**Background**

A small robot maker sells from a catalogue to machine shops and packing firms. These customers buy one robot at a time and keep it running themselves. Many of them want to load a lathe or a mill, turn the part over and set it on a pallet. The catalogue needs a floor-mounted industrial robot arm with six rotary axes for this work.

**Goals**

- Carry 6 kg, with the load's centre up to 100 mm beyond the tool mount and 50 mm off its axis.
- Reach 1,470 mm from the first, vertical axis to the wrist centre.
- Turn at least 150° each way at the first axis, roll the forearm at least 160° and bend the wrist at least 120° each way.
- Move the first three axes at 130°/s or more, and the wrist axes at 320°/s or more.
- Return to a taught point within 0.08 mm.
- Bring compressed air (6 mm tube) and an eight-core 24 V, 2 A lead to the gripper.
- Let the owner regrease the first three joints without removing a cover.
- Cost at most US$6,000 to make, without the control cabinet.

**Constraints**

- 300 arms a year.
- The arm bolts to pedestals with four M16 anchors on a 330 mm square. The pedestal top is 420 mm square; connectors may overhang at the rear.
- Mass at most 170 kg, for a shop crane.
- Tool mount to ISO 9409-1-40-4-M6.
- Drives and controls stand in a separate cabinet on 220 V.
- Indoor use, with coolant splash and floor washing.
- ISO 10218-1 and IEC 60204-1 apply. No axis may drop when power is cut, and the first three axes need solid stops that survive a full-speed run-in with the load.

---

**The arm held straight out**

The worst static case is the arm stretched level with the load 100 mm beyond the tool mount. I set the shoulder axis 185 mm forward of J1 and 465 mm up. The lower arm is 600 mm long, and the forearm 670 mm, on an axis 140 mm above the elbow. The reach is 185 + 600 + √(140² + 670²) = 1,470 mm.

My mass estimates are 16 kg for the lower arm, 18 for the elbow with its drives, 7 for the forearm and 3.5 for the wrist. About J2 they give 39 + 118 + 73 + 46 N m, and the load adds 59 N × 1.50 m = 89 N m. That makes 365 N m.

A 1.5 kW servo with 4.8 N m, through a 121:1 cycloidal reducer at 80%, gives 465 N m. The size 40 reducer is rated at 412 N m, so it sets the limit, and it still covers the load. I therefore need no balancer. A parallel link that brought the J3 drive down to the shoulder would save about 63 N m (10.7 kg at 0.6 m), but it adds bearings and narrows the swing. It loses. At the reducer's 1,029 N m peak, 660 N m is left to accelerate about 38 kg m², or 17 rad/s².

J1 takes the same motor, reducer and adapter as J2. It needs less torque, but one set of parts for both serves the cost target. J3 sees about 123 N m. A 1 kW motor and a size 20 reducer rated at 167 N m cover it.

**Six joints, and leads past all of them**

The J1 motor stands on its axis in a well in the turret, so nothing can pass up the middle. Hollow reducers of this torque on J1 to J3 would hide the cables, but at a price that the cost target doesn't allow. Instead, two looms in spring guards lie in a trough in the base and roll round the central pedestal as J1 turns. One rises through a 40 mm duct to the J1 and J2 motors. The other leaves the turret through a swivel elbow and runs outside, held by two clamps on the lower arm, with free loops across J2 and J3. I estimate that the loops stand up to 180 mm off the arm's far face as they move. That is the price of plain reducers. The owner would have to keep that side clear, and buyers must still be asked whether they can.

J4 is different. The wrist loom and the air line have to pass through it, so a hollow strain wave unit sits on the axis. The 200 W motor lies above it and drives it by a 40:64 belt, 80:1 in all. With the belt ahead of the reducer, its stretch is divided by 50 at the forearm. The wrist loom is clipped 449 mm apart, on either side of the joint, so ±180° twists it by 400° a metre. It must be robot torsion cable.

**A wrist too short for its motors**

I could put the J5 and J6 motors behind the elbow and run shafts down the forearm, but the shafts would fill the tube that carries the loom. Two 100 W motors in the forearm's head weigh 0.62 kg each and cost J3 only about 6 N m. Each drives a belt under a side cover. J5 has a flat 80:1 strain wave unit on one side of the fork and a thin 50 × 65 × 7 bearing on the other. J6's belt turns a shaft on the J5 axis, and mitre gears lead to a 50:1 unit behind the tool flange. Bending J5 therefore turns J6 by a fiftieth, which the controller must correct.

With the load at its limits, J5 holds 13.4 N m of payload and about 2 N m of wrist, against 17 N m. This is the tightest wrist axis. J4 sees the same 15 N m against 34, and J6 about 3 against 10.5.

The fork's root is a 90° wedge. At 135° of bend the nose, 41 mm to each side of its axis, passes 6 mm from it, where a flat root at the same depth would be struck.

**Castings for 300 a year**

The links are boxes and tubes with bosses. Cutting them from solid wastes metal and hours, and die-casting tools don't pay back at 300 a year. So I use sand castings with 1° of draft (2° on the lower arm) and 2 mm of stock on the machined faces. The base is cast iron, because it doesn't move and iron is cheap. The turret, lower arm, elbow and forearm are A356 aluminium. The lower arm is 42 mm thick with 7 mm walls. Near its foot, 365 N m gives about 5 MPa and the 1,029 N m peak about 14, against some 60 MPa for A356-T6 in fatigue, so stiffness and what the foundry can pour set the wall.

The wrist body is milled from 6061. The tool flange is turned from C45, since its threads are used at every tool change. Covers and brackets are laser-cut sheet, and the belt covers are moulded ABS. Motors, reducers, belts, mitre gears, bearings and connectors are bought.

**Run-ins and water**

At 148°/s the stretched arm holds about ½ × 54 × 2.58² = 180 J about J1, and I estimate 50 J more in the rotor. A rigid stop would pass that on as a blow. The J1 stop is instead a C45 block clamped by two M10 screws at 22 kN each. At a friction of 0.17 it slides at 2 × 2 × 22 × 0.17 = 15 kN. The buffer and the arm's give take about 30 J, so the other 200 J need 13 mm. Slots for 14 mm would leave almost nothing to spare, so they allow 20 mm: even at 0.12, or 10.6 kN, the block takes up 211 J. Its screws stand 84 mm apart on a 110 mm lug, and their washers stay 2 mm off the finger's root at the end of the slide. At 68 mm apart they would reach it after 14 mm. J2 has a pinned steel sector and J3 a pinned aluminium block, both with rubber pads.

For washing, a lip on the base runs in a groove under the turret, the cable duct has a raised collar, and the covers have gaskets. The trough drains through its floor into gutters under the foot, which must not be grouted shut.

**Building and servicing it**

The J1 reducer is screwed under the turret, and its output to the base from below. The J1 and J2 motors follow, then the lower arm. The elbow is built on the bench and hung on the arm, and the forearm follows with its finished wrist. Most covers and the rear box come last. The wrist loom unplugs at a plate inside the elbow. Pins or marks set the zero of every axis. The cell that keeps the encoders counting sits behind a hatch in the rear box.

**Against the brief**

- Load and reach: 1,470 mm met. The load is met on rated torque at every axis but J5, on estimated masses. J5's 15.4 N m of 17 leaves under a tenth on a guessed wrist, so it isn't shown until the wrist is weighed and the motor's current measured.
- Turning: ±170° at J1, ±180° at J4 and ±135° at J5, against 150°, 160° and 120°. Met. The controller must limit J2, J3 and J5 together to keep the wrist off the base.
- Speed, J1 to J3: 148°/s, against 130, at 2,985 rpm, the motors' rated speed. Met.
- Speed, J4 to J6: 400, 356 and 600°/s need up to 5,330 rpm from motors rated near 3,000. Even 320°/s takes 4,270 rpm at J4 and J5, so their motors' torque at that speed must be confirmed before release. To be tested.
- Repeatability: to be tested. At 1.59 m, 0.08 mm is 10 arcseconds at J1. The encoder resolves far less, so the reducers decide.
- Air and gripper lead: met only as far as the top of the forearm. From there the customer's own hose and lead must cross J5 and J6. I must supply both, in a loop that has to be tried out and may narrow J6's turn.
- Greasing: met for J1 to J3. J1's port lies about 120 mm down beside its motor and wants a long nozzle.
- Cost: not costed. Castings and bought parts must be priced at 300 arms a year. Shared J1 and J2 drives, sand castings, plain reducers and outside cables serve it.
- Foot: 380 mm square, four 18 mm holes on 330 mm. Met.
- Mass: 150 kg estimated, to be weighed. The lifting eyes lie below the centre of mass, so the slings must be tied to the folded arm. A slipped sling would tip it, so it needs a bolt-on lifting frame, hooked above that centre, still to be worked out and light enough to keep the whole lift within 170 kg.
- Tool mount and 220 V motors: four M6 on a 40 mm circle, a 50 mm spigot, a 25 mm recess and a 6 mm pin hole; all six motors are for 220 V. Met.
- Splash and washing: to be tested.
- Holding without power: every motor has a spring-applied brake. To be tested.
- Stops: not met at J2 and J3, to be tested at J1. J2 has no sliding block, so its fixed sector and 10 mm pads must take ½ × 38 × 2.58² = 126 J and the rotor's share. The rotor makes it 176 J, and at J1 the buffer and the arm's give take only 30 J. J3 holds about ½ × 9 × 2.58² = 30 J, and its rotor 50 × 3.2 / 4.8 = 33 J, again too much for pads. Both joints therefore need sliding stops, still to be worked out, that also take the work of the sinking arm's weight. J3's zero pin must move off its stop. J1's slots cover its 230 J down to a friction of 0.12, but that friction is assumed and has to be measured: below 0.114, the slots are too short. The 11 J to spare at 0.12 also rests on my estimates for the rotor and the buffer, and on a drive that is already off, so these must be checked too. After a crash its block must be reset with new screws.
- The two standards: to be assessed on the first arm. J4 and J6 have no solid stops, so only the controller keeps their leads from overtwisting; the assessment must show whether that is enough.

**Not yet fit to crash or to hoist**

The sliding stops of J2 and J3, the new place for J3's zero pin, the lifting frame and the gripper's hose and lead are not in the model that follows yet. They all hold up its release, and so do the measuring of the J1 stop's friction and the confirming of the J4 and J5 motors' torque at speed.

design.py (build123d, millimetres) builds the pieces and their assembly, and ends with product, the parts list, where each made piece names the folder of its shop programs. Its other words: bodies: what moves as one, the first standing still; joins: how the copies of a body hold; joints: a tree, each at 0 in the pose drawn; couples: gears, screws, belts and cables; cables: drawn only; order: each copy with the way it comes from, and how far; show: about six seconds of the product at work; stands: false if it is held, hung or bolted down; mounted: what a wall, door or bench holds; yearly: how many are made in a year; spec: the ratings, loads, sizes and flows of such a product; drives: what moves each axis; tools: tool points with their payload; unit: two parts of one bought reducer or screw; tolerances: datums, sizes and fits that matter, by piece. Part 1 of 5:

FILE: design.py
"""Six-axis floor-mounted robot arm, 6 kg payload, 1,470 mm reach to the wrist centre."""
import math
from functools import cache

from build123d import *


# ---- Axes and pose. The arm faces -x; its motors stand on the -y side.
SHOULDER_X, SHOULDER_Z = -185, 465
ARM_LENGTH = 600
ELBOW_OFFSET = 140
FOREARM_LENGTH = 670
LEAN, PITCH, BEND = 28.5, 27, 90  # lower arm from upright, forearm from level, wrist from straight
J1_RANGE, J2_FORWARD, J2_BACK, J3_DOWN, J3_UP, J4_RANGE, J5_RANGE, J6_RANGE = 170, 120, 85, 83, 150, 180, 135, 360

# ---- Shop sizes
STOCK = 2  # left on castings for machining
DRAFT = 1
LEAD = 0.5  # lead-in chamfer
BREAK = 0.3  # comes off the square edges round machined faces
FIT = 0.03  # comes off a pilot
EASY_FIT = 0.12  # comes off a large pilot that goes into a milled bore
GRIP = 0.02  # goes on a bearing's journal, and comes off its seat
THREAD_PITCH = {3: 0.5, 4: 0.7, 5: 0.8, 6: 1, 8: 1.25, 10: 1.5, 12: 1.75}
TAP_DRILL = {3: 2.5, 4: 3.3, 5: 4.2, 6: 5, 8: 6.8, 10: 8.5, 12: 10.2}
CLEAR = {3: 3.4, 4: 4.5, 5: 5.5, 6: 6.6, 8: 9, 10: 11, 12: 13.5}
PLUG_M, PLUG_PITCH, PLUG_L = 10, 1, 8  # DIN 906 M10x1
PORT_M, PORT_THREAD_L = 8, 11  # grease ports, for DIN 906 M8x1 plugs and DIN 71412 nipples
GLAND_M, GLAND_PITCH, GLAND_THREAD_L = 32, 1.5, 8
LOOM_GLAND = (GLAND_M, 42, 35, 25)  # thread, spanner, height, bore
SWIVEL_D, SWIVEL_H, SWIVEL_REACH, SWIVEL_BEND, SWIVEL_NUT = 40, 42, 40, 30, 10  # a swivel elbow under the turret's gland
FITTING_THREAD_L, GROMMET_LIP, GROMMET_T, GROMMET_SKIN = 10, 3.5, 2.2, 0.8
WASHER = {4: (4.3, 9, 0.8), 5: (5.3, 10, 1), 10: (10.5, 20, 2), 12: (13, 24, 2.5)}  # ISO 7089: bore, outside, thickness
LUG_T = 0.8  # ring terminals of the earth leads
CORD, GROOVE_W, GROOVE_DEPTH, FACE_GROOVE_DEPTH = 2, 2.7, 1.5, 1.6  # O-rings
ELBOW_PAD, BASE_BUFFER, SHOULDER_BUFFER = (20, 16, 10), (20, 16, 8), (16, 28, 10)  # rubber on the stops
GASKET_T, GASKET_GAP, FOAM_T, FOAM_GAP = 1, 0.8, 4, 2.8  # gaskets, free and squeezed
DOWEL, DOWEL_FIT = (5, 12), 0.02  # comes off the hole that holds a dowel, and goes on the one that slips over it
ZERO_PIN, WRIST_PIN, FLANGE_MARK_D = 6, 4, 3  # holes that set the zeros of J1 to J3, J5 and J6

# ---- P-clips: bore, band, rubber, screw and the way to it, straight and arc of the rubber
ARM_CLIP = dict(bore=30, width=15, strap=0.8, liner=1.8, screw=6, reach=23.5, run=10.5, arc=305)
TURRET_CLIP = dict(bore=25, width=12, strap=0.8, liner=1.5, screw=5, reach=20, run=9, arc=303)
WRIST_CLIP = TURRET_CLIP | dict(bore=16, reach=14.5, run=7, arc=294)

# ---- Block clamps of the arm loom, DIN 3015-1 group 3: a half, its bore, its holes, the cover plate
CLAMP_HALF, CLAMP_BORE, CLAMP_PITCH, CLAMP_HOLE, CLAMP_PLATE = (50, 30, 18), 25, 33, 7, (48, 30, 3)

# ---- Servo motors: frame, flange thickness, body and cap lengths, cap, spigot, bolt circle, screw, shaft
BIG_SERVO = dict(frame=130, flange=12, body=132, cap=56, cap_d=80, spigot=110, spigot_h=6, pcd=145, screw=8, shaft=22, shaft_l=48, end_screw=6, key=6)
ELBOW_SERVO = BIG_SERVO | dict(body=108)
ROLL_SERVO = dict(frame=60, flange=7, body=84, cap=22, cap_d=52, spigot=50, spigot_h=3, pcd=70, screw=5, shaft=14, shaft_l=30, end_screw=4, key=5)
WRIST_SERVO = dict(frame=40, flange=7, body=82, cap=18, cap_d=37, spigot=30, spigot_h=2.5, pcd=46, screw=4, shaft=8, shaft_l=25, end_screw=0, key=0)
SHAFT_FLAT = 0.5  # depth of the flat on 8 mm shafts
FLUTE_SPAN, FLUTE_R, TIE_BOLTS, CAP_FOOT = 72, 3.5, 74, (92, 70, 5)  # on the 130 frame
MOTOR_REBATE = BIG_SERVO["spigot"] + 2 * GROOVE_W

# ---- Cycloidal reducers: spigot, case flange, body, carrier; lengths from the motor side; gap from the motor's face
RV40 = dict(spigot=150, seat=14, flange=190, flange_t=24, pcd=175, screw=8, body=160, body_end=68, carrier=130, length=76, out_pcd=80, out_screw=12, bore=132, crank=30, gap=36)
RV20 = dict(spigot=115, seat=12, flange=145, flange_t=20, pcd=133, screw=6, body=120, body_end=57, carrier=100, length=65, out_pcd=62, out_screw=10, bore=104, crank=26, gap=42)
RV_RATIO, CASE_SCREWS, PAIR_ANGLE, PILOT_DEPTH = 121, 16, 20, 4
INPUT_TIP, INPUT_HUB, INPUT_PINION, CARRIER_RING = 89, 36, 18, 30

# ---- Strain wave reducers: a hollow unit on J4, a flat unit on J5, a cup unit on J6
HOLLOW = dict(flange=115, flange_t=9, pcd=102, body=90, depth=27.5, body_z=17, out=76, out_z=21, out_pcd=57, shaft=35, bore=29, tail=42, tail_z=-33.5, tail_pcd=35.5)
CUP_SPIGOT, CUP_SPIGOT_H, CUP_FLANGE, CUP_FLANGE_T, CUP_PCD, CUP_BODY, CUP_OUT, CUP_OUT_Z = 52, 8, 79, 6, 71, 62, 45, 26
FLAT_FLANGE, FLAT_FLANGE_T, FLAT_PCD, FLAT_BODY, FLAT_BODY_L, FLAT_OUT, FLAT_OUT_Z, FLAT_OUT_PCD = 84, 4, 76, 68, 20, 62, 31, 52
CUP_DOWEL_AT, CUP_DOWEL, DIAMOND_LAND, DIAMOND_ANGLE = (0, 17.5), (5, 10), 1.5, 30  # a diamond pin sets the tool flange's angle
J4_RATIO, J5_RATIO, J6_RATIO = 50, 80, 50

# ---- Base
PLATE, PLATE_T, PLATE_CORNER = 380, 20, 14
ANCHOR, ANCHOR_D, DOWEL_AT, DOWEL_D = 165, 18, 140, 10
JACKS, JACK_SEAT, JACK_L = [(-133, side * 133) for side in (-1, 1)], 24, 30  # two screws that press the base off its dowels
DRUM_FOOT_R, DRUM_TOP_R, DRUM_H, DRUM_BLEND = 174, 170, 244, 10
DRUM_WALL, DECK_Z, DECK_T, PEDESTAL_R, PEDESTAL_IN_R, PEDESTAL_T = 8, 10, 12, 73, 56, 22
RIB_X, RIB_W, J1_ZERO = -184, 30, (-172, 0)  # rib on the drum's front; a pin through the turret's disc and into it sets the zero of J1
LUG_W, STOP_SEAT_Z, STOP_LEDGE = 110, 221, 5
BOSS_X, BOSS_FACE_X, BOSS_W, BOSS_TOP, BOSS_SEAT_X, BOSS_SEAT_Z = 186, 180, 186, 218, 150, 34
ARM_LANE, TURRET_LANE, ARM_BEND, TURRET_BEND = 142, 111, 206, -120  # radius of each loom in the trough, and the angle at which it turns up
FLOOR_CLIPS = ((ARM_CLIP, ARM_LANE, 30, -1), (TURRET_CLIP, TURRET_LANE, -30, -1))  # clip, radius, angle, side of its screw
DISC_CLIPS = ((ARM_CLIP, ARM_LANE, 116, -1), (TURRET_CLIP, TURRET_LANE, -28, 1))
SUMP_D, SUMP_DEPTH, SUMP_WAY_DEPTH = 25, 14, 9.5
DRAIN_L, DRAIN_ACROSS, DRAIN_BORE, DRAIN_THREAD_L, DRAIN_HOLE = 110, 13, 6, 12, 16  # a pipe leads J1's old grease out through the far side of the drum
DECK_DRAINS, WEEP_D, GUTTER, GUTTER_ANGLES = (178, 3, 50), 10, (16, 4), (0, 90)  # the trough drains through its floor, and out by gutters under the foot
RIM_LIP_R, RIM_LIP_H, RIM_GROOVE = 166, 3, (163, 10, 4)  # a lip on the drum runs in a groove of the turret's disc: radius, width, depth
EARTH_Y, EARTH_Z, EARTH_STUD = -70, (190, 160), (5, 10)  # earth stud of the box and earth screw of the base
WINDOW_SIZE, WINDOW_Z = (110, 150), 120  # from the box into the trough
BOX_X, BOX_BOTTOM, BOX_T, BOX_BEND = 240, 22, 2.5, 2.5
BOX_PLAY, SEAM_PLAY, FRAME_WINDOW, FRAME_GASKET_W = 0.8, 0.1, (162, 162), 11
BOX_SCREW_X, BOX_SCREW_Z = 160, (44, 122, 200)
POWER_SOCKET = dict(y=-15, cut=(35, 86), holes=(32, 103))  # size 16 B heavy-duty housing
SIGNAL_SOCKET = dict(y=45, cut=(35, 66), holes=(32, 83))  # size 10 B heavy-duty housing
SOCKET_Z = 155
BOX_AIR, BOX_WEEP_D = (-55, 70), 4
BOARD_SIZE, BOARD_T, BOARD_HOLES, BOARD_AT, BOARD_PLUG, STANDOFF_H = (80, 50), 1.6, (72, 42), (20, 62), (24, -15), 10
HATCH, HATCH_T, HATCH_WINDOW, HATCH_SCREWS, HATCH_CORNER, CLINCH_HOLE = (114, 68), 2, (86, 56), (102, 40), 4, 5.4
CELL_AT, CELL_PEGS, CELL_PEG_D = (-26, 7), ((2.75, 6), (49.25, -6)), 2.65  # AA holder on the board
J1_STOP_T, J1_STOP_H, J1_FINGER_W, J1_FINGER_L = 25, 41, 16, 19
J1_STOP_W, J1_WING_T, J1_STOP_SCREW_Y, J1_STOP_SLIDE = 148, 12, 42, 20  # it can slide that far to each side in a crash

# ---- Turret
DISC_R, DISC_Z, DISC_TOP = 178, 245, 262
WELL_R, WELL_IN_R, WELL_FLAT_X, WELL_SLOPE = 105, 95, -81, 45
WELL_RIM_Z, WELL_TOP = 398, 476  # where the sloping rim passes J1, and where it ends
BARREL_R, BARREL_NEAR, BARREL_FAR, RECESS_R = 107, -13, 92, 96
BARREL_IN_R, LIP_BORE, LIP_T = 97, 160, 26
MOTOR_CLEAR = 4  # between the flanges of the J1 and J2 motors and the cast floors under them
ADAPTER_BOSS, ADAPTER_T = LIP_T + MOTOR_CLEAR, 20
J1_MOTOR_Z, J2_MOTOR_Y = DISC_Z + ADAPTER_BOSS, -8
NECK_NEAR, NECK_FAR, NECK_WALL = -10, 86, 10
NECK_FRONT = ((-222, 380), (-168, 310), (-150, 255))
NECK_WINDOW = ((-166, 346), (-110, 346), (-110, 262))
GUSSET_X = -146
DOG_X, DOG_W = -203, 28
HOOD_X, HOOD_W, HOOD_SEAT, HOOD_HIGH, HOOD_LOW, HOOD_DUCT, HOOD_T = (96, 170), 96, 263, 28, 8, 62, 2.5
HOOD_SCREWS = [(x, y) for x in (116, 160) for y in (-40, 40)]
DUCT_X, DUCT_D, DUCT_BORE, DUCT_EDGE, DUCT_COLLAR = 133, 46, 40, 1.5, (50, 7)  # lets the plugs of J1 and J2 through; its collar keeps water out
NOTCH_W, NOTCH_SILL, WELL_DRAIN_ANGLES = 50, 4, (35, 90)  # the well drains on its far side, below the sill of the leads' notch
EYES, EYE_WASHER = ((-80, -124), (80, 124)), (10.5, 25, 4)
TURRET_GLAND, CLIP_HOLES = (-20, 136), [(36, -126), (-44, -112)]
SWIVEL_TURN = 105  # the arm loom leaves the turret level, outward and a little forward
WELL_BOSS, WELL_BOSS_D = (-70, -88, 280), 18  # takes a clip for the user's cables
SPOT_Z, EYE_SPOT_D, GLAND_SPOT_D = 258, 27, 50
GREASE_R, TURRET_EARTH = 73, (118, 52)  # the earth screw sits under the disc
ZERO_SEAT, ZERO_Y, ZERO_W, ZERO_H, ZERO_CORNER = 104.5, (66, 114), 32, 18, 5
ZERO_SCREW_AT, ZERO_DOWEL_AT = (9.5, 14), (10, 5)
J2_STOP_Y, J2_STOP_T, J2_STOP_R, J2_STOP_ANGLES = 98, 18, (74, 104, 132), (-11, 8, 66)  # angles count from below J2 toward the rear
J2_SCREW_R, J2_SCREW_ANGLES, J2_PIN_ANGLES, J2_PIN = 117, (15, 37, 59), (26, 48), (10, 32)

# ---- Lower arm
ARM_IN, ARM_OUT, ARM_EDGE = 118, 160, 7
ARM_HUB_R, ARM_HEAD_R, ARM_FOOT_W, ARM_HEAD_W = 88, 70, 146, 122
ARM_WALL, ARM_BOSS_Y, ARM_FLOOR, ARM_POCKET, ARM_LID_Y = 7, 100, 124, 108, 162
ARM_GATE_FLAT = 86.5  # where the gate is milled off the hub
ARM_CLAMP_SINK = (16, 6)  # sinks the fixture's screws below the carriers' seats, so that each seat is skimmed whole
LID_D, LID_T, LID_PCD = 130, 2, 119
LOOM_PAD, LOOM_ARC_AT, LOOM_ARC_R, LOOM_PAD_ANGLES = (54, 34), (88, 165), 110, (5, 60)  # the arm loom's clamps stand on an arc on the far side, each aimed into its free loop
ARM_EARTH_AT, ARM_EARTH_D = (-30, 275), 22  # boss of the earth screw
ARM_RIB_R, ARM_RIB_ANGLES = 102, (-40, 20)
ARM_BOSS_RIM, OUTLET_Y, OUTLET_ANGLES, OUTLET_SUMP = 6, 111, (210, 30), (12, 11)  # old grease leaves J2 and J3 through the rims of the bosses
J3_STOP_R, J3_STOP_T, J3_STOP_ANGLE, J3_TAB_W, J3_TAB_H = (83, 99), 22, 37.5, 16, 18
J3_STOP_SCREW_ANGLES, J3_PIN_ANGLES, J3_PIN, J3_ZERO_Y = (-32, -14, 14, 32), (-24, 24), (8, 24), 85
J3_TAB_SLOT_L = 10  # the zero pin's slot runs along J3, since the stop stands on a cast face

# ---- Elbow housing: origin on J3, x toward its rear cover
ELBOW_NOSE, ELBOW_REAR, ELBOW_R, ELBOW_RING_R, ELBOW_RING_L = -165, 90, 73, 78, 15
CASE_FRONT, CASE_TOP, CASE_W, CASE_EDGE = -125, 258, 120, 10
WEB_NEAR, WEB_FAR, WEB_FRONT, J3_BARREL_R, J3_BARREL_FAR = -1, 50, -158, 81, 92
J3_MOTOR_Y = -3
ELBOW_WALL, J3_BARREL_IN_R = 6, 74
J3_LUG_ANGLE, J3_LUG_W, J3_LUG_R, J3_LUG_FAR = -33.5, 44, 98, 112
VENT_AT, VENT_Y, TOP_PAD, TOP_HOLES = (-92, 186), -65, (38, 30, 96, 5), [(38, -30), (38, 30)]  # the pad takes the user's valves: place, length, width, height
CASE_BLEND, WEB_EDGE = 12, 5
ENTRY_X, ENTRY_Y = -48, 76
MARK_HEAD, MARK_FROM_SEAM = (13, 2.5), 8  # the zero marks of J4, one on each side of the seam
MARK_D, MARK_DEPTH, MARK_SINK = 4, 5, 5
LEDGE_T, MOTOR_LEDGE, PANEL_LEDGE = 14, (-44, (37.5, 52), (50, 92)), (24, (46, 58), (-2, 14))  # face, span across, span above J4
PANEL_T, PANEL_R, PANEL_Z, PANEL_SCREW_AT, PANEL_EARTH_AT = 3, (30, 59), (-54, 35), (52, 6), (39, -35)  # the plate where the looms are plugged together
PANEL_BEND, PANEL_TAB_L, PANEL_CLIP_Z = 3, 38, 30  # its tab carries the wrist loom's rear clip
COUPLING_R, COUPLING_STEP, COUPLING_L, COUPLING_THREAD_L, COUPLING_PLUG_L = 46, 48, 16, 8, 32
COUPLING_M, COUPLING_FLAT, COUPLING_PLAY, PANEL_NUT = 12, 5.25, 0.15, (14, 2)  # M12 bulkhead connectors to IEC 61076-2, with a flat against turning
REAR_T, REAR_SCREW_R, REAR_TOP_SCREW = 2, 66.5, (50, 107)
REAR_BOSS_D, REAR_BOSS_L, REAR_BEAD_R, REAR_BEAD_GAP = 12, 20, 60, 3  # a bead joins the cover's four lower bosses, so that one riser feeds them; it ends short of the grommet
REAR_GROMMET, REAR_HOLE, REAR_BORE, REAR_LEADS = (0, -46), 30, 24, ((7, -3.3), (5, 3.3))  # leads: diameter, offset

# ---- J4: belt drive, hollow reducer, collar
ROLL_SEAT_DEPTH, NOSE_WALL, ROLL_MOTOR_X = 14, 31, -74  # the belt passes between the motor's pulley and the front wall
ROLL_TEETH, ROLL_BELT_L, ROLL_HUB, ROLL_PULLEY_Z, INPUT_PULLEY_HUB, INPUT_PULLEY_PILOT = (40, 64), 300, 26, 10, 48, 3
CRADLE_SIZE, CRADLE_GAP, CRADLE_SIDE, CRADLE_FLOOR, CRADLE_EAR = (104, 62), 62, 5, 11, 8  # holds the J4 motor
CRADLE_SCREWS, CRADLE_SLOT, CRADLE_SHIFT = (90, 22), (10, 6), 3  # travel and width of its slots: 2 up to tension the belt, 8 down to shed it
TENSION_Z, TENSION_SPOT = 6.5, (11, 1)  # a screw through the housing's top draws the cradle up
ACCESS_AT, ACCESS_Y, ACCESS_WINDOW, ACCESS_PAD, ACCESS_SCREWS = (-88, 217), 63, (44, 38, 10), (62, 56, 6), (50, 44)  # a window in the far wall, at the belt
GUIDE_D, GUIDE_BORE, GUIDE_L, GUIDE_FLANGE, GUIDE_FLANGE_T, GUIDE_PCD = 27, 24, 100, 46, 3, 37
COLLAR_WELL, COLLAR_FLOOR, COLLAR_RELIEF = 66, 20.5, (38, 2)
COLLAR_GAP, COLLAR_L, COLLAR_RIM, COLLAR_FACE_R = 1, 32, 17, 66
COLLAR_PILOT, COLLAR_PILOT_DEPTH, FOREARM_PCD = 76, 5, 98
FOREARM_BAYS, FOREARM_SCREW_STEP = (45, 135, 225, 315), 22.5  # three screws between each two ribs

# ---- Forearm: origin at the wrist centre, x toward the elbow
FOREARM_END = FOREARM_LENGTH + ELBOW_NOSE - COLLAR_GAP - COLLAR_L
FOREARM_FLANGE_R, FOREARM_FLANGE_T, TUBE_R, TUBE_WALL = 57, 11, 40, 6
FOREARM_GRIP, FOREARM_THREAD_L = 8, 13  # the flange under its washers, and the threads in the collar
FOREARM_SEAT = (63, 40, 20)  # the washers' seats between the ribs: radius, width and angle to each side
FIN_R, FIN_W = (44, 55), 12  # ribs at the head and at the flange
HEAD_L, HEAD_R, HEAD_Y, FORK_Y, HEAD_WALL = 200, 46, 55, 43, 6
EAR_R, EAR_BLEND = 57, 40
FORK_ROOT = 67  # the fork's root is a wedge, so that the wrist can fold back to the end of its range
WINDOW_X, WINDOW_H = (101, 226), 46
J5_MOTOR_X, J6_MOTOR_X = 189, 129
MOUNT_SIZE, MOUNT_T, MOUNT_SCREWS, MOUNT_CORNER = (48, 72), 4, (27, 59), 6
MOUNT_TRAVEL, MOUNT_SHIFT = 7, -1.5  # a mount slides 2 outward to tension its belt and 5 inward to shed it
STAY_T, STAY_BEND, STAY_X, STAY_END, STAY_Y, STAY_FOOT, STAY_CORNER = 2, 2, (212, 224), 284, (-6, 21), (199, 11), 4  # holds the wrist loom
STAY_SCREWS, STAY_CLIP_X = [(204, 30), (217, 30)], 275
J5_ZERO, J5_STOP_R, J5_STOP_M, J5_SLOT = (-51, 0), 39, 8, (10, 7, 135.5)  # the slot's width, depth and angle to each side
FORK_BEARING, FORK_BEARING_Y = (50, 65, 7), 47
FOREARM_EARTH = (195, -32)  # under the far cover
USER_SOCKET_AT, USER_SOCKET_M, USER_SOCKET_H, AIR_AT, AIR_M, AIR_H, TOP_SEAT = (168, 0), 16, 24, (150, 26), 12, 12, 44
COVER_R, COVER_RIM, COVER_H, COVER_TOP_R, COVER_WALL, COVER_FLOOR, NOTCH_R = 44, 9, 24.5, 31, 2.2, 3, 3.4
COVER_SCREW_R, COVER_SCREW_X = 40, 28
COVER_GASKET_W, GASKET_LUG = 3, 5.5
COVER_SCREWS = [(-FLAT_PCD / 2, 0), (HEAD_L + COVER_SCREW_R, 0), *[(x, z) for x in (COVER_SCREW_X, HEAD_L - COVER_SCREW_X) for z in (-COVER_SCREW_R, COVER_SCREW_R)]]

# ---- Wrist: origin at the wrist centre, nose toward -x
WRIST_R, WRIST_Y, NOSE_L, NOSE_W, WRIST_EDGE = 48, 41, 80, 82, 2
LABEL_AT, LABEL_SIZE, LABEL_CORNER, LABEL_DEPTH, WRIST_PLUG_X = -67, (14, 40), 3.5, 1, -62
WRIST_SCREW_SEAT, WRIST_RING, RING_LEAD, J6_MARK_X = 34, 34, 1, -75
SLEEVE_D, SLEEVE_FROM, SLEEVE_TO, SLEEVE_PCD, SLEEVE_SINK, SLEEVE_RING_Z = 28, 21, 54, 39, 4, 34
SPINDLE_BEARING, SPINDLE_GRIP, SEAL, SHIM = (8, 19, 6), 0.015, (10, 22, 7), (8, 14, 1)  # bore, outside, width
SPINDLE_ROOM, SPINDLE_BAND = 0.02, 0.02  # a sleeve's shoulders stand that much closer than its spacer is long; they and the spacer are held to plus or minus the band
SPINDLE_FROM, SPINDLE_COLLAR, SPINDLE_TO, SPINDLE_FLATS, SPACER_D = 9.5, 56, 76, (20, 57), 11
MITRE_TEETH, MITRE_MODULE, MITRE_FACE, MITRE_HUB, MITRE_FROM, MITRE_SCREW_Z = 20, 1, 4.2, 16, 9, 16
BELT_PITCH, BELT_W, PULLEY_TEETH, PULLEY_HUB, PULLEY_HUB_L, PULLEY_FACE, PULLEY_RIM, PULLEY_RIM_T = 3, 9, 24, 16, 7.5, 10.3, 3.5, 1.2  # HTD 3M
FLANGE_RIM, FLANGE_STEP, FLANGE_STEP_D, FLANGE_L = (80, 6), 13, 72, 17
FLANGE_SPIGOT, FLANGE_RECESS, FLANGE_PCD, FLANGE_PIN = 50, 25, 40, 6  # ISO 9409-1-40-4-M6
FLANGE_PILOT, FLANGE_FLOOR, FLANGE_SCREW_PCD, FLANGE_RING_PCD = 2, 7, 17, 61
FLANGE_POSITION = 0.02  # the pilot and the diamond pin's hole lie that true to the tool's spigot

# ---- Frames
UP = (Align.CENTER, Align.CENTER, Align.MIN)
DOWN = (Align.CENTER, Align.CENTER, Align.MAX)
FAR_AWAY = 2000


def near(x=0, y=0, z=0):
    """A plane that looks toward -y; its own x and y are x and z."""
    return Plane((x, y, z), x_dir=(1, 0, 0), z_dir=(0, -1, 0))


def far(x=0, y=0, z=0):
    """A plane that looks toward +y; its own x and y are x and -z."""
    return Plane((x, y, z), x_dir=(1, 0, 0), z_dir=(0, 1, 0))


def rear(x=0, y=0, z=0):
    """A plane that looks toward +x; its own x and y are y and z."""
    return Plane((x, y, z), x_dir=(0, 1, 0), z_dir=(1, 0, 0))


def front(x=0, y=0, z=0):
    """A plane that looks toward -x; its own x and y are -y and z."""
    return Plane((x, y, z), x_dir=(0, -1, 0), z_dir=(-1, 0, 0))


def top(x=0, y=0, z=0):
    return Plane((x, y, z), x_dir=(1, 0, 0), z_dir=(0, 0, 1))


def under(x=0, y=0, z=0):
    """A plane that looks down; its own x and y are x and -y."""
    return Plane((x, y, z), x_dir=(1, 0, 0), z_dir=(0, 0, -1))


def polar(radius, angle):
    return radius * math.cos(math.radians(angle)), radius * math.sin(math.radians(angle))


def ring(pcd, count, start=0):
    return [polar(pcd / 2, start + 360 * k / count) for k in range(count)]


def corners(width, height, x=0, y=0):
    return [(x + i * width / 2, y + j * height / 2) for i, j in ((-1, -1), (1, -1), (1, 1), (-1, 1))]


def rise(run, angle=DRAFT):
    return run * math.tan(math.radians(angle))


def motor_holes(servo):
    return ring(servo["pcd"], 4, 45)


def case_holes(rv):
    return ring(rv["pcd"], CASE_SCREWS, 180 / CASE_SCREWS)


def carrier_holes(rv):
    """Three pairs of screws, one pair in each post of the carrier."""
    return [polar(rv["out_pcd"] / 2, post + side * PAIR_ANGLE) for post in (90, 210, 330) for side in (-1, 1)]


def pair(x, y):
    return [(-x, y), (x, y)]


def clip_holes(clips):
    return [polar(radius + side * clip["reach"], angle) for clip, radius, angle, side in clips]


def clip_centre(clip):
    """From the seat to the middle of the loom."""
    return clip["strap"] + clip["liner"] + clip["bore"] / 2


def pitch_radius(teeth):
    return teeth * BELT_PITCH / (2 * math.pi)


def belt_centres(length, teeth):
    small, large = map(pitch_radius, teeth)
    straights = length - math.pi * (small + large)
    return (straights + math.sqrt(straights ** 2 - 8 * (large - small) ** 2)) / 4


# ---- Features, for use inside BuildPart
def spots(plane, points):
    return Locations(*[plane.location * Pos(*point) for point in points])


def revolved(profile, plane=Plane.XY, mode=Mode.ADD, rounds=()):
    """Revolves (radius, height) corners about the plane's normal; rounds are (corner, radius)."""
    with BuildSketch(mode=Mode.PRIVATE) as section:
        with BuildLine():
            Polyline(*profile, close=True)
        make_face()
        for corner, radius in rounds:
            fillet(section.vertices().sort_by_distance((*profile[corner], 0))[0], radius)
    revolve(plane.location * Plane.XZ.location * section.sketch, Axis(plane.origin, plane.z_dir), mode=mode)


def tube(outside, inside, z0, z1):
    revolved([(inside / 2, z0), (outside / 2, z0), (outside / 2, z1), (inside / 2, z1)])


def drilled(plane, points, diameter, depth):
    with spots(plane, points):
        Cylinder(diameter / 2, depth, align=DOWN, mode=Mode.SUBTRACT)


def drill_depth(size, depth):
    return depth + 3 * THREAD_PITCH[size]


def tapped(plane, points, size, depth):
    """Blind threads, drilled three pitches deeper."""
    drilled(plane, points, size, depth)
    drilled(plane, points, TAP_DRILL[size], drill_depth(size, depth))


def seat(plane, diameter, depth, lead=LEAD):
    """A bore with a lead-in chamfer."""
    r = diameter / 2
    revolved([(0, 0), (r + lead, 0), (r, -lead), (r, -depth), (0, -depth)], plane, Mode.SUBTRACT)


def dowelled(plane, points, fit):
    """Reamed for half a dowel; fit is -1 where it is pressed in and 1 where it slips."""
    drilled(plane, points, DOWEL[0] + fit * DOWEL_FIT, DOWEL[1] / 2 + 1)


def grease_port(plane, depth):
    drilled(plane, [(0, 0)], PORT_M, PORT_THREAD_L)
    drilled(plane, [(0, 0)], PORT_M - PLUG_PITCH, depth)


def motor_seat(plane, depth):
    """The pilot of a 130 frame motor, with a rebate for the O-ring that lies round its plain spigot."""
    drilled(plane, [(0, 0)], MOTOR_REBATE, FACE_GROOVE_DEPTH)
    seat(plane.offset(-FACE_GROOVE_DEPTH), BIG_SERVO["spigot"], depth - FACE_GROOVE_DEPTH)


def o_ring_groove(plane, diameter, z):
    """For a 2 mm cord in a spigot of that diameter."""
    low, high = z - GROOVE_W / 2, z + GROOVE_W / 2
    revolved([(diameter / 2 - GROOVE_DEPTH, low), (diameter, low), (diameter, high), (diameter / 2 - GROOVE_DEPTH, high)], plane, Mode.SUBTRACT)


def face_groove(plane, bore):
    """For an O-ring of that bore, squeezed by a fifth."""
    inner, outer = [(bore + CORD + side * GROOVE_W) / 2 for side in (-1, 1)]
    revolved([(inner, 0), (outer, 0), (outer, -FACE_GROOVE_DEPTH), (inner, -FACE_GROOVE_DEPTH)], plane, Mode.SUBTRACT)


def faced(plane, diameter=FAR_AWAY, height=FAR_AWAY):
    """Takes off the stock that stands above the plane."""
    with Locations(plane):
        Cylinder(diameter / 2, height, align=UP, mode=Mode.SUBTRACT)


def drafted(sketch, to_near, to_far, parting=0, angle=DRAFT):
    """An outline in x and z, drawn out to both sides of a parting that is square to y."""
    outline = near(y=parting).location * sketch
    extrude(outline, parting - to_near, dir=(0, -1, 0), taper=angle)
    extrude(outline.faces()[0].__neg__(), to_far - parting, dir=(0, 1, 0), taper=angle)


def roofed(plane, reach):
    """Gives an end face that is square to x its draft: the stock thickens toward the parting, y = 0."""
    ridge = STOCK + rise(reach)
    x, way = plane.origin.X, plane.z_dir.X
    wedge = outline([(x + way * d, y) for d, y in ((ridge, 0), (ridge - rise(2 * reach), 2 * reach), (20, 2 * reach), (20, -2 * reach), (ridge - rise(2 * reach), -2 * reach))])
    extrude(top(z=plane.origin.Z).location * wedge, 2 * reach, both=True, mode=Mode.SUBTRACT)


def outline(points, rounds=()):
    """A flat polygon; rounds are (corner, radius)."""
    with BuildSketch(mode=Mode.PRIVATE) as shape:
        with BuildLine():
            Polyline(*points, close=True)
        make_face()
        for corner, radius in rounds:
            fillet(shape.vertices().sort_by_distance((*points[corner], 0))[0], radius)
    return shape.sketch


def oblong(length, radius):
    """Two half circles, about the origin and about x = length, joined by straights."""
    with BuildSketch(mode=Mode.PRIVATE) as shape:
        with Locations((length / 2, 0)):
            SlotCenterToCenter(length, 2 * radius)
    return shape.sketch


def sector(radii, angles):
    """Part of a ring; the angles count from +y toward +x."""
    (a, b), middle = [90 - angle for angle in angles], 90 - sum(angles) / 2
    with BuildSketch(mode=Mode.PRIVATE) as shape:
        with BuildLine():
            for r in radii:
                ThreePointArc(polar(r, a), polar(r, middle), polar(r, b))
            for end in (a, b):
                Line(polar(radii[0], end), polar(radii[1], end))
        make_face()
    return shape.sketch


def sector_pad(plane, radii, angles, height, draft=DRAFT):
    """Stands on the plane, with draft all round."""
    inset = rise(height, draft)
    turn = math.degrees(inset / radii[0])
    loft([plane.location * sector(radii, angles), plane.offset(height).location * sector((radii[0] + inset, radii[1] - inset), (angles[0] + turn, angles[1] - turn))], ruled=True)


# ---- Base
CARRIER_Z = J1_MOTOR_Z - RV40["gap"] - RV40["length"]
BASE_DOWELS = [p for x, y in corners(2, 2) for p in ((x * ANCHOR, y * DOWEL_AT), (x * DOWEL_AT, y * ANCHOR))]
J1_FOOT_H = J1_STOP_H - J1_FINGER_L
J1_STOP_HOLES = pair(J1_STOP_SCREW_Y, J1_FOOT_H / 2)
STOP_SEAT, STOP_THREAD_L = rear(BOSS_FACE_X - STOP_LEDGE, 0, STOP_SEAT_Z), 22
BASE_SPOT_D, J1_ZERO_DEPTH = 20, 12
SUMP_WAY = far(0, PEDESTAL_R + 3, CARRIER_Z - SUMP_WAY_DEPTH)
BASE_EARTH = rear(BOSS_FACE_X, EARTH_Y, EARTH_Z[1])


@cache
def base_outside():
    height = DRUM_H + RIM_LIP_H + STOCK
    with BuildPart() as part:
        with BuildSketch(top(z=-STOCK)):
            RectangleRounded(PLATE, PLATE, PLATE_CORNER)
        extrude(amount=PLATE_T + STOCK, taper=DRAFT)
        fillet(part.edges().group_by(Axis.Z)[-1], 2)
        toe = DRUM_FOOT_R + DRUM_BLEND
        revolved([(0, PLATE_T - 1), (toe, PLATE_T - 1), (toe, PLATE_T), (DRUM_FOOT_R, PLATE_T), (DRUM_TOP_R, height), (0, height)], rounds=[(3, DRUM_BLEND)])
        with spots(top(z=PLATE_T), JACKS):  # room for the jacking screws
            Cone(JACK_SEAT / 2, JACK_SEAT / 2 + 1, DRUM_BLEND, align=UP, mode=Mode.SUBTRACT)
        with BuildSketch(top(BOSS_X - 33, 0, PLATE_T)):  # rear boss, for the connector box
            RectangleRounded(66, BOSS_W + 6 * STOCK, 6)
        extrude(amount=BOSS_TOP - PLATE_T, taper=DRAFT)
        with BuildSketch(top(BOSS_FACE_X + STOCK - 12, 0, BOSS_TOP)):  # lug for the J1 stop
            RectangleRounded(24, LUG_W, 2)
        extrude(amount=height - BOSS_TOP, taper=DRAFT)
        with BuildSketch(top(RIB_X + 15, 0, PLATE_T)):
            RectangleRounded(30, RIB_W + 2 * rise(height - PLATE_T), 7)
        extrude(amount=height - PLATE_T, taper=DRAFT)
    return part.part


@cache
def base_cores(prints=30):
    """The cable trough with its window to the rear box, the hollow under the deck, and the two cheeks of the boss."""
    floor, ceiling = DECK_Z + DECK_T, CARRIER_Z - PEDESTAL_T - STOCK
    crown = CARRIER_Z + PILOT_DEPTH + STOCK
    with BuildPart() as trough:
        rim = DRUM_TOP_R - DRUM_WALL
        revolved([(0, crown), (PEDESTAL_R, crown), (PEDESTAL_R + 2, floor), (rim, floor), (rim, DRUM_H + prints), (0, DRUM_H + prints)], rounds=[(2, 8), (3, 8)])
        with BuildSketch(rear(rim - 20, 0, WINDOW_Z)):
            RectangleRounded(*WINDOW_SIZE, 15)
        extrude(amount=BOSS_X - rim + 20)
    with BuildPart() as hollow:
        rim = DRUM_FOOT_R - DRUM_WALL - 4
        revolved([(0, -prints), (rim, -prints), (rim - 2, DECK_Z), (PEDESTAL_IN_R + 6, DECK_Z), (PEDESTAL_IN_R + 4, ceiling), (0, ceiling)], rounds=[(2, 8), (3, 8), (4, 5)])
    with BuildPart() as cheek:
        for y, z in ((BOSS_W / 2 - 1, BOSS_SEAT_Z), (BOSS_W / 2 + STOCK, BOSS_TOP + prints)):  # the cutter runs out below the flat
            with Locations((BOSS_SEAT_X, y, PLATE_T)):
                Box(BOSS_X + 1 - BOSS_SEAT_X, BOSS_W / 2 + 22 - y, z - PLATE_T, align=Align.MIN)
    return trough.part, hollow.part, cheek.part, cheek.part.mirror(Plane.XZ)


def make_base():
    with BuildPart() as part:
        add(base_outside())
        add(base_cores(), mode=Mode.SUBTRACT)
        faced(under())
        faced(top(z=DRUM_H + RIM_LIP_H))
        revolved([(RIM_LIP_R, 0), (PLATE, 0), (PLATE, RIM_LIP_H), (RIM_LIP_R, RIM_LIP_H)], top(z=DRUM_H), Mode.SUBTRACT)
        drilled(top(z=DECK_Z + DECK_T), ring(*DECK_DRAINS), WEEP_D, DECK_T)
        with Locations(*[Rot(0, 0, angle) for angle in GUTTER_ANGLES]):
            Box(PLATE, *GUTTER, align=(Align.MIN, Align.CENTER, Align.MIN), mode=Mode.SUBTRACT)
        faced(top(z=CARRIER_Z + PILOT_DEPTH), 2 * PEDESTAL_R + 10, 10)
        seat(top(z=CARRIER_Z + PILOT_DEPTH), RV40["carrier"], PILOT_DEPTH)
        holes = carrier_holes(RV40)
        drilled(top(z=CARRIER_Z), holes, CLEAR[12], PEDESTAL_T + STOCK)
        drilled(top(z=CARRIER_Z - PEDESTAL_T), holes, BASE_SPOT_D, STOCK + 1)
        drilled(top(z=CARRIER_Z), [(0, 0)], PLUG_M, PEDESTAL_T + STOCK)
        drilled(top(z=CARRIER_Z), [(0, 0)], SUMP_D, SUMP_DEPTH)
        drilled(SUMP_WAY, [(0, 0)], PLUG_M - PLUG_PITCH, SUMP_WAY.origin.Y)
        drilled(SUMP_WAY, [(0, 0)], PLUG_M, DRAIN_THREAD_L + 2)
        drilled(SUMP_WAY.offset(DRAIN_L), [(0, 0)], DRAIN_HOLE, DRAIN_L / 2)
        drilled(top(z=DRUM_H), [J1_ZERO], ZERO_PIN, J1_ZERO_DEPTH)
        tapped(BASE_EARTH, [(0, 0)], 5, 10)
        drilled(top(z=PLATE_T), corners(2 * ANCHOR, 2 * ANCHOR), ANCHOR_D, PLATE_T)
        drilled(top(z=PLATE_T), BASE_DOWELS, DOWEL_D, PLATE_T)
        drilled(top(z=PLATE_T), JACKS, 10, PLATE_T)
        for (clip, *_), point in zip(FLOOR_CLIPS, clip_holes(FLOOR_CLIPS)):
            drilled(top(z=DECK_Z + DECK_T), [point], clip["screw"], DECK_T)
        with Locations((BOSS_FACE_X, 0, BOX_BOTTOM - 1)):  # seat of the box's gasket
            Box(20, 2 * BOSS_W, DRUM_H, align=(Align.MIN, Align.CENTER, Align.MIN), mode=Mode.SUBTRACT)
        with Locations(STOP_SEAT):  # the J1 stop slides on this ledge
            Box(BOSS_W, J1_STOP_H, STOP_LEDGE, align=(Align.CENTER, Align.MIN, Align.MIN), mode=Mode.SUBTRACT)
        drilled(STOP_SEAT, J1_STOP_HOLES, 10, STOP_THREAD_L)
        for side, plane in ((-1, near), (1, far)):  # flats and threads for the connector box
            with Locations((BOSS_SEAT_X + 1, side * (BOSS_W / 2 + STOCK), BOSS_SEAT_Z)):
                Box(BOSS_X - BOSS_SEAT_X, 2 * STOCK, BOSS_TOP - BOSS_SEAT_Z, align=(Align.MIN, Align.CENTER, Align.MIN), mode=Mode.SUBTRACT)
            tapped(plane(y=side * BOSS_W / 2), [(BOX_SCREW_X, -side * z) for z in BOX_SCREW_Z], 5, 10)
    return part.part


# ---- Turret
J2_SEAT_Y = J2_MOTOR_Y + ADAPTER_BOSS
ZERO_HOLES, ZERO_DOWELS = pair(*ZERO_SCREW_AT), pair(*ZERO_DOWEL_AT)
J2_STOP_SEAT, J2_STOP_DEPTH = far(SHOULDER_X, J2_STOP_Y, SHOULDER_Z), 20
J2_STOP_HOLES, J2_PIN_HOLES = [[polar(J2_SCREW_R, 90 - angle) for angle in angles] for angles in (J2_SCREW_ANGLES, J2_PIN_ANGLES)]
ZERO_FLAT = top(SHOULDER_X, ZERO_Y[0], SHOULDER_Z + ZERO_SEAT)
WELL_DRAINS, WELL_DRAIN_L = [rear(z=DISC_Z + LIP_T + WEEP_D / 2 - 1).rotated((0, 0, angle)).offset(WELL_R) for angle in WELL_DRAIN_ANGLES], 16
SLOPE = Plane((0, 0, WELL_RIM_Z), x_dir=(0, 1, 0), z_dir=Vector(0, 0, 1).rotate(Axis.Y, WELL_SLOPE))


def slope_z(x):
    return WELL_RIM_Z - rise(x, WELL_SLOPE)


def disc_top(y):
    """The disc falls away from its middle, for draft."""
    return DISC_TOP - rise(abs(y))


def neck_outline(inset, back):
    (x0, z0), (x1, z1), (x2, z2) = NECK_FRONT
    with BuildSketch(mode=Mode.PRIVATE) as shape:
        with BuildLine():
            ThreePointArc((x0 + inset, z0), (x1 + inset, z1), (x2 + inset, z2))
            if inset:
                Polyline((x2 + inset, z2), (back, z2), (back, z0), (x0 + inset, z0))
            else:
                Polyline((x2, z2), (back, z2), (back, slope_z(back) - 1), (-WELL_R - 10, slope_z(-WELL_R - 10) - 1), (x0, z0))
        make_face()
    return shape.sketch


def gusset_outline(inset=0):
    """In plan: the neck's near face flares out until it touches the well."""
    r = WELL_R - 0.5 - inset
    touch = 180 + math.degrees(math.acos(WELL_R / -GUSSET_X))
    return outline([(GUSSET_X * r / WELL_R, 0), polar(r, touch), (0, 0)])


@cache
def turret_outside():
    with BuildPart() as neck:
        drafted(neck_outline(0, -45), NECK_NEAR, NECK_FAR)
        fronts = [e for e in neck.edges() if e.geom_type != GeomType.LINE and abs(e.center().Y) > 1 and e.center().X < NECK_FRONT[2][0] and e.center().Z < NECK_FRONT[0][1]]
        fillet(fronts, 8)
    with BuildPart() as well:
        foot = disc_top(WELL_R + 8)
        revolved([(0, foot - 2), (WELL_R + 8, foot - 2), (WELL_R + 8, foot), (WELL_R, foot), (WELL_R, WELL_TOP + 1), (0, WELL_TOP + 1)], rounds=[(3, 7)])
        extrude(top(z=foot - 2).location * gusset_outline(), SHOULDER_Z - foot, dir=(0, 0, 1))
        faced(SLOPE)
        faced(top(z=WELL_TOP))
    with BuildPart() as part:
        low = DISC_Z - STOCK - rise(DISC_R)
        with BuildSketch(rear(-2 * DISC_R)):
            Polygon((0, low), (DISC_R + 1, low + rise(DISC_R)), (DISC_R + 1, disc_top(DISC_R + 1)), (0, DISC_TOP), (-DISC_R - 1, disc_top(DISC_R + 1)), (-DISC_R - 1, low + rise(DISC_R)), align=None)
        extrude(amount=4 * DISC_R)
        with BuildPart(mode=Mode.INTERSECT):
            Cylinder(DISC_R, DISC_TOP + 1, align=UP)
            with BuildSketch():  # dog of the J1 stop
                with Locations((DOG_X + 20, 0)):
                    RectangleRounded(40, DOG_W, 3)
            extrude(amount=DISC_TOP + 1)
        add([neck.part, well.part])
        drafted(outline([(WELL_R - 30, DISC_Z + 5), (HOOD_X[1], DISC_Z + 5), (HOOD_X[1], HOOD_SEAT + STOCK), (WELL_R - 30, HOOD_SEAT + STOCK)]), -HOOD_W / 2, HOOD_W / 2)
        revolved([(0, BARREL_NEAR), (BARREL_R - rise(-BARREL_NEAR), BARREL_NEAR), (BARREL_R, 0), (BARREL_R - rise(BARREL_FAR), BARREL_FAR), (0, BARREL_FAR)], far(SHOULDER_X, 0, SHOULDER_Z), rounds=[(1, 3), (3, 2)])
        with Locations(near(*WELL_BOSS)):
            Cone(WELL_BOSS_D / 2 + 1, WELL_BOSS_D / 2, 22, align=DOWN)
        pad = J2_STOP_Y + STOCK - NECK_FAR + NECK_WALL  # seat of the J2 stop
        sector_pad(J2_STOP_SEAT.offset(STOCK - pad), (BARREL_IN_R - 1, J2_STOP_R[2]), J2_STOP_ANGLES[1:], pad)
        floor = -J2_MOTOR_Y - MOTOR_CLEAR  # the motor's recess
        revolved([(0, floor), (RECESS_R - 3, floor), (RECESS_R, WELL_R), (0, WELL_R)], near(SHOULDER_X, 0, SHOULDER_Z), Mode.SUBTRACT, rounds=[(1, 3)])
    return part.part


@cache
def turret_cores(prints=30):
    """The well with the hollow neck and the cable ways, and the shoulder barrel."""
    floor = DISC_Z + LIP_T
    with BuildPart() as neck:
        extrude(near(y=NECK_FAR - NECK_WALL).location * neck_outline(NECK_WALL + 3, -40), NECK_FAR - NECK_NEAR - 2 * NECK_WALL, dir=(0, -1, 0))
        extrude(top(z=floor).location * gusset_outline(NECK_WALL + 1), NECK_FRONT[0][1] - floor, dir=(0, 0, 1))
        faced(under(z=floor))
        with Locations(far(SHOULDER_X, 0, SHOULDER_Z)):
            Cylinder(BARREL_R + 2, 300, mode=Mode.SUBTRACT)
        extrude(near(y=20).location * outline(NECK_WINDOW, [(0, 7), (1, 7), (2, 7)]), 70, dir=(0, -1, 0), taper=DRAFT)
    with BuildPart() as well:
        revolved([(0, DISC_Z - prints), (LIP_BORE / 2 - STOCK, DISC_Z - prints), (LIP_BORE / 2 - STOCK, floor), (WELL_IN_R, floor), (WELL_IN_R, WELL_TOP + prints), (0, WELL_TOP + prints)], rounds=[(3, 4)])
        faced(front(WELL_FLAT_X))
        add(neck.part)
        with BuildSketch(rear(60, 0, floor + NOTCH_SILL)):  # notch for the leads of J1 and J2
            RectangleRounded(NOTCH_W, NOTCH_W, 8, align=(Align.CENTER, Align.MIN))
        extrude(amount=WELL_R - 50)
    with BuildPart() as barrel:
        revolved([(0, BARREL_NEAR - prints), (LIP_BORE / 2 - STOCK, BARREL_NEAR - prints), (LIP_BORE / 2 - STOCK, J2_SEAT_Y + STOCK), (BARREL_IN_R, J2_SEAT_Y + STOCK), (BARREL_IN_R, BARREL_FAR + prints), (0, BARREL_FAR + prints)], far(SHOULDER_X, 0, SHOULDER_Z))
    return well.part, barrel.part

def make_turret():
    with BuildPart() as part:
        add(turret_outside())
        add(turret_cores(), mode=Mode.SUBTRACT)
        faced(under(z=DISC_Z))
        faced(far(SHOULDER_X, J2_SEAT_Y, SHOULDER_Z), RV40["flange"] + 2, STOCK + 1)
        for plane in (under(z=DISC_Z), far(SHOULDER_X, J2_SEAT_Y, SHOULDER_Z)):
            seat(plane, LIP_BORE, LIP_T + 1)
            tapped(plane, case_holes(RV40), 8, 18)
        with BuildSketch(top(z=HOOD_SEAT)):  # seat of the hood
            with Locations((DISC_R, 0)):
                Rectangle(2 * (DISC_R - HOOD_X[0] + 20), HOOD_W + 2)
            Circle(WELL_R + 1, mode=Mode.SUBTRACT)
        extrude(amount=10, mode=Mode.SUBTRACT)
        tapped(top(z=HOOD_SEAT), HOOD_SCREWS, 4, 9)
        tapped(under(*TURRET_EARTH, DISC_Z), [(0, 0)], 5, 10)
        radius, width, depth = RIM_GROOVE
        revolved(corners(width, 2 * depth, radius, DISC_Z), mode=Mode.SUBTRACT)
        for drain in WELL_DRAINS:
            revolved([(0, 0), (WEEP_D / 2, 0), (WEEP_D / 2, -WELL_DRAIN_L), (0, -WELL_DRAIN_L - 0.3 * WEEP_D)], drain, Mode.SUBTRACT)
        for points, diameter in ((EYES, 10), ([TURRET_GLAND], GLAND_M), (CLIP_HOLES, 6), ([J1_ZERO], ZERO_PIN)):
            drilled(top(z=HOOD_SEAT), points, diameter, HOOD_SEAT - DISC_Z)
        tapped(near(*WELL_BOSS), [(0, 0)], 6, 10)
        seat(under(DUCT_X, 0, DISC_Z), DUCT_D, HOOD_SEAT - DISC_Z)
        for (clip, *_), point in zip(DISC_CLIPS, clip_holes(DISC_CLIPS)):
            tapped(under(*point, DISC_Z), [(0, 0)], clip["screw"], 10)
        extrude(J2_STOP_SEAT.location * sector((J2_STOP_R[0], J2_STOP_R[2] + 1), (0, J2_STOP_ANGLES[2] + 1)), STOCK, dir=(0, 1, 0), mode=Mode.SUBTRACT)
        tapped(J2_STOP_SEAT, J2_STOP_HOLES, 10, J2_STOP_DEPTH)
        drilled(J2_STOP_SEAT, J2_PIN_HOLES, J2_PIN[0] - DOWEL_FIT, J2_PIN[1] - J2_STOP_T + 2)
        for points, diameter in ((EYES, EYE_SPOT_D), ([TURRET_GLAND], GLAND_SPOT_D)):
            drilled(top(z=DISC_TOP), points, diameter, DISC_TOP - SPOT_Z)
        with Locations(ZERO_FLAT):
            Box(60, 60, 10, align=(Align.CENTER, Align.MIN, Align.MIN), mode=Mode.SUBTRACT)
        drilled(ZERO_FLAT, ZERO_HOLES, 5, 10)
        drilled(ZERO_FLAT, ZERO_DOWELS, DOWEL[0] - DOWEL_FIT, 10)
    return part.part


# ---- Lower arm: origin on J2, z toward J3
ARM_MIDDLE = (ARM_IN + ARM_OUT) / 2
CARRIER_Y = ARM_BOSS_Y + PILOT_DEPTH
ARM_ENDS = ((0, RV40, 0), (ARM_LENGTH, RV20, 180))  # height, reducer, turn of its screw pattern
LID_HOLES = ring(LID_PCD, 4, 45)
J3_STOP_HOLES, J3_PIN_HOLES = [[polar(sum(J3_STOP_R) / 2, angle - 90) for angle in angles] for angles in (J3_STOP_SCREW_ANGLES, J3_PIN_ANGLES)]
J3_PIN_DEPTH = J3_PIN[1] / 2 + 1
ARM_SPOT_D = {12: 25, 10: 22}
LOOM_PADS = [far(LOOM_ARC_AT[0] - x, ARM_LID_Y, LOOM_ARC_AT[1] + z).rotated((0, angle, 0)) for angle in LOOM_PAD_ANGLES for x, z in [polar(LOOM_ARC_R, angle)]]
LOOM_PAD_WALL, CLAMP_HOLES = ARM_LID_Y - ARM_OUT + ARM_WALL, pair(CLAMP_PITCH / 2, 0)
ARM_EARTH, ARM_ZERO = far(ARM_EARTH_AT[0], ARM_LID_Y, ARM_EARTH_AT[1]), near(0, ARM_IN, ZERO_SEAT + ZERO_H / 2)
OUTLETS = [rear(0, OUTLET_Y, z).rotated((0, -angle, 0)).offset(rv["carrier"] / 2 + ARM_BOSS_RIM) for (z, rv, _), angle in zip(ARM_ENDS, OUTLET_ANGLES)]


def outlet_depth(rv):
    return rv["carrier"] / 2 + ARM_BOSS_RIM - OUTLET_SUMP[0] / 6


def hub_holes(rv, turn):
    return [tuple(Vector(*p).rotate(Axis.Z, turn))[:2] for p in carrier_holes(rv)]


@cache
def arm_outside():
    with BuildSketch() as plan:
        Polygon((-ARM_FOOT_W / 2, 0), (ARM_FOOT_W / 2, 0), (ARM_HEAD_W / 2, ARM_LENGTH), (-ARM_HEAD_W / 2, ARM_LENGTH), align=None)
        Circle(ARM_HUB_R)
        with Locations((0, ARM_LENGTH)):
            Circle(ARM_HEAD_R)
        fillet([v for v in plan.vertices() if 10 < v.Y < ARM_LENGTH - 10], 150)
    with BuildPart() as part:
        drafted(plan.sketch, ARM_IN, ARM_OUT, ARM_MIDDLE, 2 * DRAFT)
        fillet(part.edges().group_by(Axis.Y)[0] + part.edges().group_by(Axis.Y)[-1], ARM_EDGE)
        for z, rv, _ in ARM_ENDS:
            r = rv["carrier"] / 2 + ARM_BOSS_RIM
            revolved([(0, ARM_BOSS_Y - STOCK), (r - 1, ARM_BOSS_Y - STOCK), (r, ARM_IN + 1), (0, ARM_IN + 1)], far(z=z))
            revolved([(0, ARM_OUT - 4), (LID_D / 2 + 1, ARM_OUT - 4), (LID_D / 2, ARM_LID_Y + STOCK), (0, ARM_LID_Y + STOCK)], far(z=z))
        with BuildSketch(*[pad.offset(-2 * STOCK) for pad in LOOM_PADS]):
            RectangleRounded(*LOOM_PAD, 6)
        extrude(amount=3 * STOCK, taper=2 * DRAFT)
        with BuildSketch(ARM_EARTH.offset(-2 * STOCK)):
            Circle(ARM_EARTH_D / 2)
        extrude(amount=3 * STOCK, taper=2 * DRAFT)
        sector_pad(near(y=ARM_IN + 4), (60, ARM_RIB_R), ARM_RIB_ANGLES, ARM_IN + 3 - ARM_BOSS_Y, 2 * DRAFT)  # meets the J2 stop
    return part.part


@cache
def arm_core(prints=30):
    foot, head = ARM_FOOT_W / 2 - ARM_WALL, ARM_HEAD_W / 2 - ARM_WALL
    with BuildPart() as core:
        with BuildSketch(top(0, ARM_MIDDLE, ARM_POCKET / 2 + 20)):
            RectangleRounded(2 * foot - 4, ARM_OUT - ARM_IN - 2 * ARM_WALL, 5)
        with BuildSketch(top(0, ARM_MIDDLE, ARM_LENGTH - 110)):
            RectangleRounded(2 * head + 4, ARM_OUT - ARM_IN - 2 * ARM_WALL, 5)
        loft()
        with BuildSketch(top(0, ARM_MIDDLE + 1, 0)):  # throats into the two hubs
            RectangleRounded(56, ARM_OUT - ARM_IN - 2 * ARM_WALL - 3, 5)
        extrude(amount=ARM_LENGTH)
        for z, _, _ in ARM_ENDS:
            revolved([(0, ARM_FLOOR + STOCK), (ARM_POCKET / 2, ARM_FLOOR + STOCK), (ARM_POCKET / 2, ARM_LID_Y + prints), (0, ARM_LID_Y + prints)], far(z=z), rounds=[(1, 1.5)])
    return core.part


def make_lower_arm():
    with BuildPart() as part:
        add(arm_outside())
        add(arm_core(), mode=Mode.SUBTRACT)
        faced(near(y=ARM_BOSS_Y))
        faced(far(y=ARM_LID_Y))
        faced(under(z=-ARM_GATE_FLAT))
        for (z, rv, turn), outlet in zip(ARM_ENDS, OUTLETS):
            floor = far(0, ARM_FLOOR, z)
            seat(near(0, ARM_BOSS_Y, z), rv["carrier"], PILOT_DEPTH)
            drilled(floor.offset(STOCK + 1), hub_holes(rv, turn), ARM_SPOT_D[rv["out_screw"]], STOCK + 1)
            drilled(floor, hub_holes(rv, turn), CLEAR[rv["out_screw"]], ARM_FLOOR - CARRIER_Y)
            drilled(near(0, CARRIER_Y, z), [(x, -y) for x, y in hub_holes(rv, turn)[1::2]], *ARM_CLAMP_SINK)
            drilled(near(0, CARRIER_Y, z), [(0, 0)], *OUTLET_SUMP)
            grease_port(outlet, outlet_depth(rv))
            tapped(far(0, ARM_LID_Y, z), LID_HOLES, 4, 10)
        tapped(near(0, ARM_IN, ARM_LENGTH), J3_STOP_HOLES, 6, 12)
        drilled(near(0, ARM_IN, ARM_LENGTH), J3_PIN_HOLES, J3_PIN[0] - DOWEL_FIT, J3_PIN_DEPTH)
        for pad in LOOM_PADS:
            drilled(pad, CLAMP_HOLES, 6, LOOM_PAD_WALL)
        drilled(ARM_EARTH, [(0, 0)], 5, LOOM_PAD_WALL)
        drilled(ARM_ZERO, [(0, 0)], ZERO_PIN, ARM_WALL + 1)
    return part.part


# ---- Elbow housing
J3_SEAT_Y = J3_MOTOR_Y + RV20["gap"] + RV20["seat"]
REAR_HOLES = [*[polar(REAR_SCREW_R, a) for a in (0, 180, 235, 305)], *[(side * REAR_TOP_SCREW[0], REAR_TOP_SCREW[1]) for side in (-1, 1)]]
ROLL_SEAT, ROLL_HOLES = front(ELBOW_NOSE + ROLL_SEAT_DEPTH, 0, ELBOW_OFFSET), ring(HOLLOW["pcd"], 12)
ROLL_CENTRES = belt_centres(ROLL_BELT_L, ROLL_TEETH)
CRADLE_HOLES, PANEL_HOLES = corners(*CRADLE_SCREWS, 0, ROLL_CENTRES), pair(*PANEL_SCREW_AT)
LEDGES = ((MOTOR_LEDGE, CRADLE_HOLES), (PANEL_LEDGE, PANEL_HOLES))
J3_ZERO, ELBOW_MARK = under(0, J3_ZERO_Y, -J3_BARREL_R), near(ELBOW_NOSE + MARK_FROM_SEAM, -ELBOW_RING_R, ELBOW_OFFSET)
J3_GREASE_Y = 25
ACCESS_SEAT, ACCESS_HOLES, ACCESS_WALL = far(ACCESS_AT[0], ACCESS_Y, ACCESS_AT[1]), corners(*ACCESS_SCREWS), ACCESS_Y - CASE_W / 2 + ELBOW_WALL
TENSION_SEAT = top(ROLL_MOTOR_X - TENSION_Z, 0, CASE_TOP - TENSION_SPOT[1])
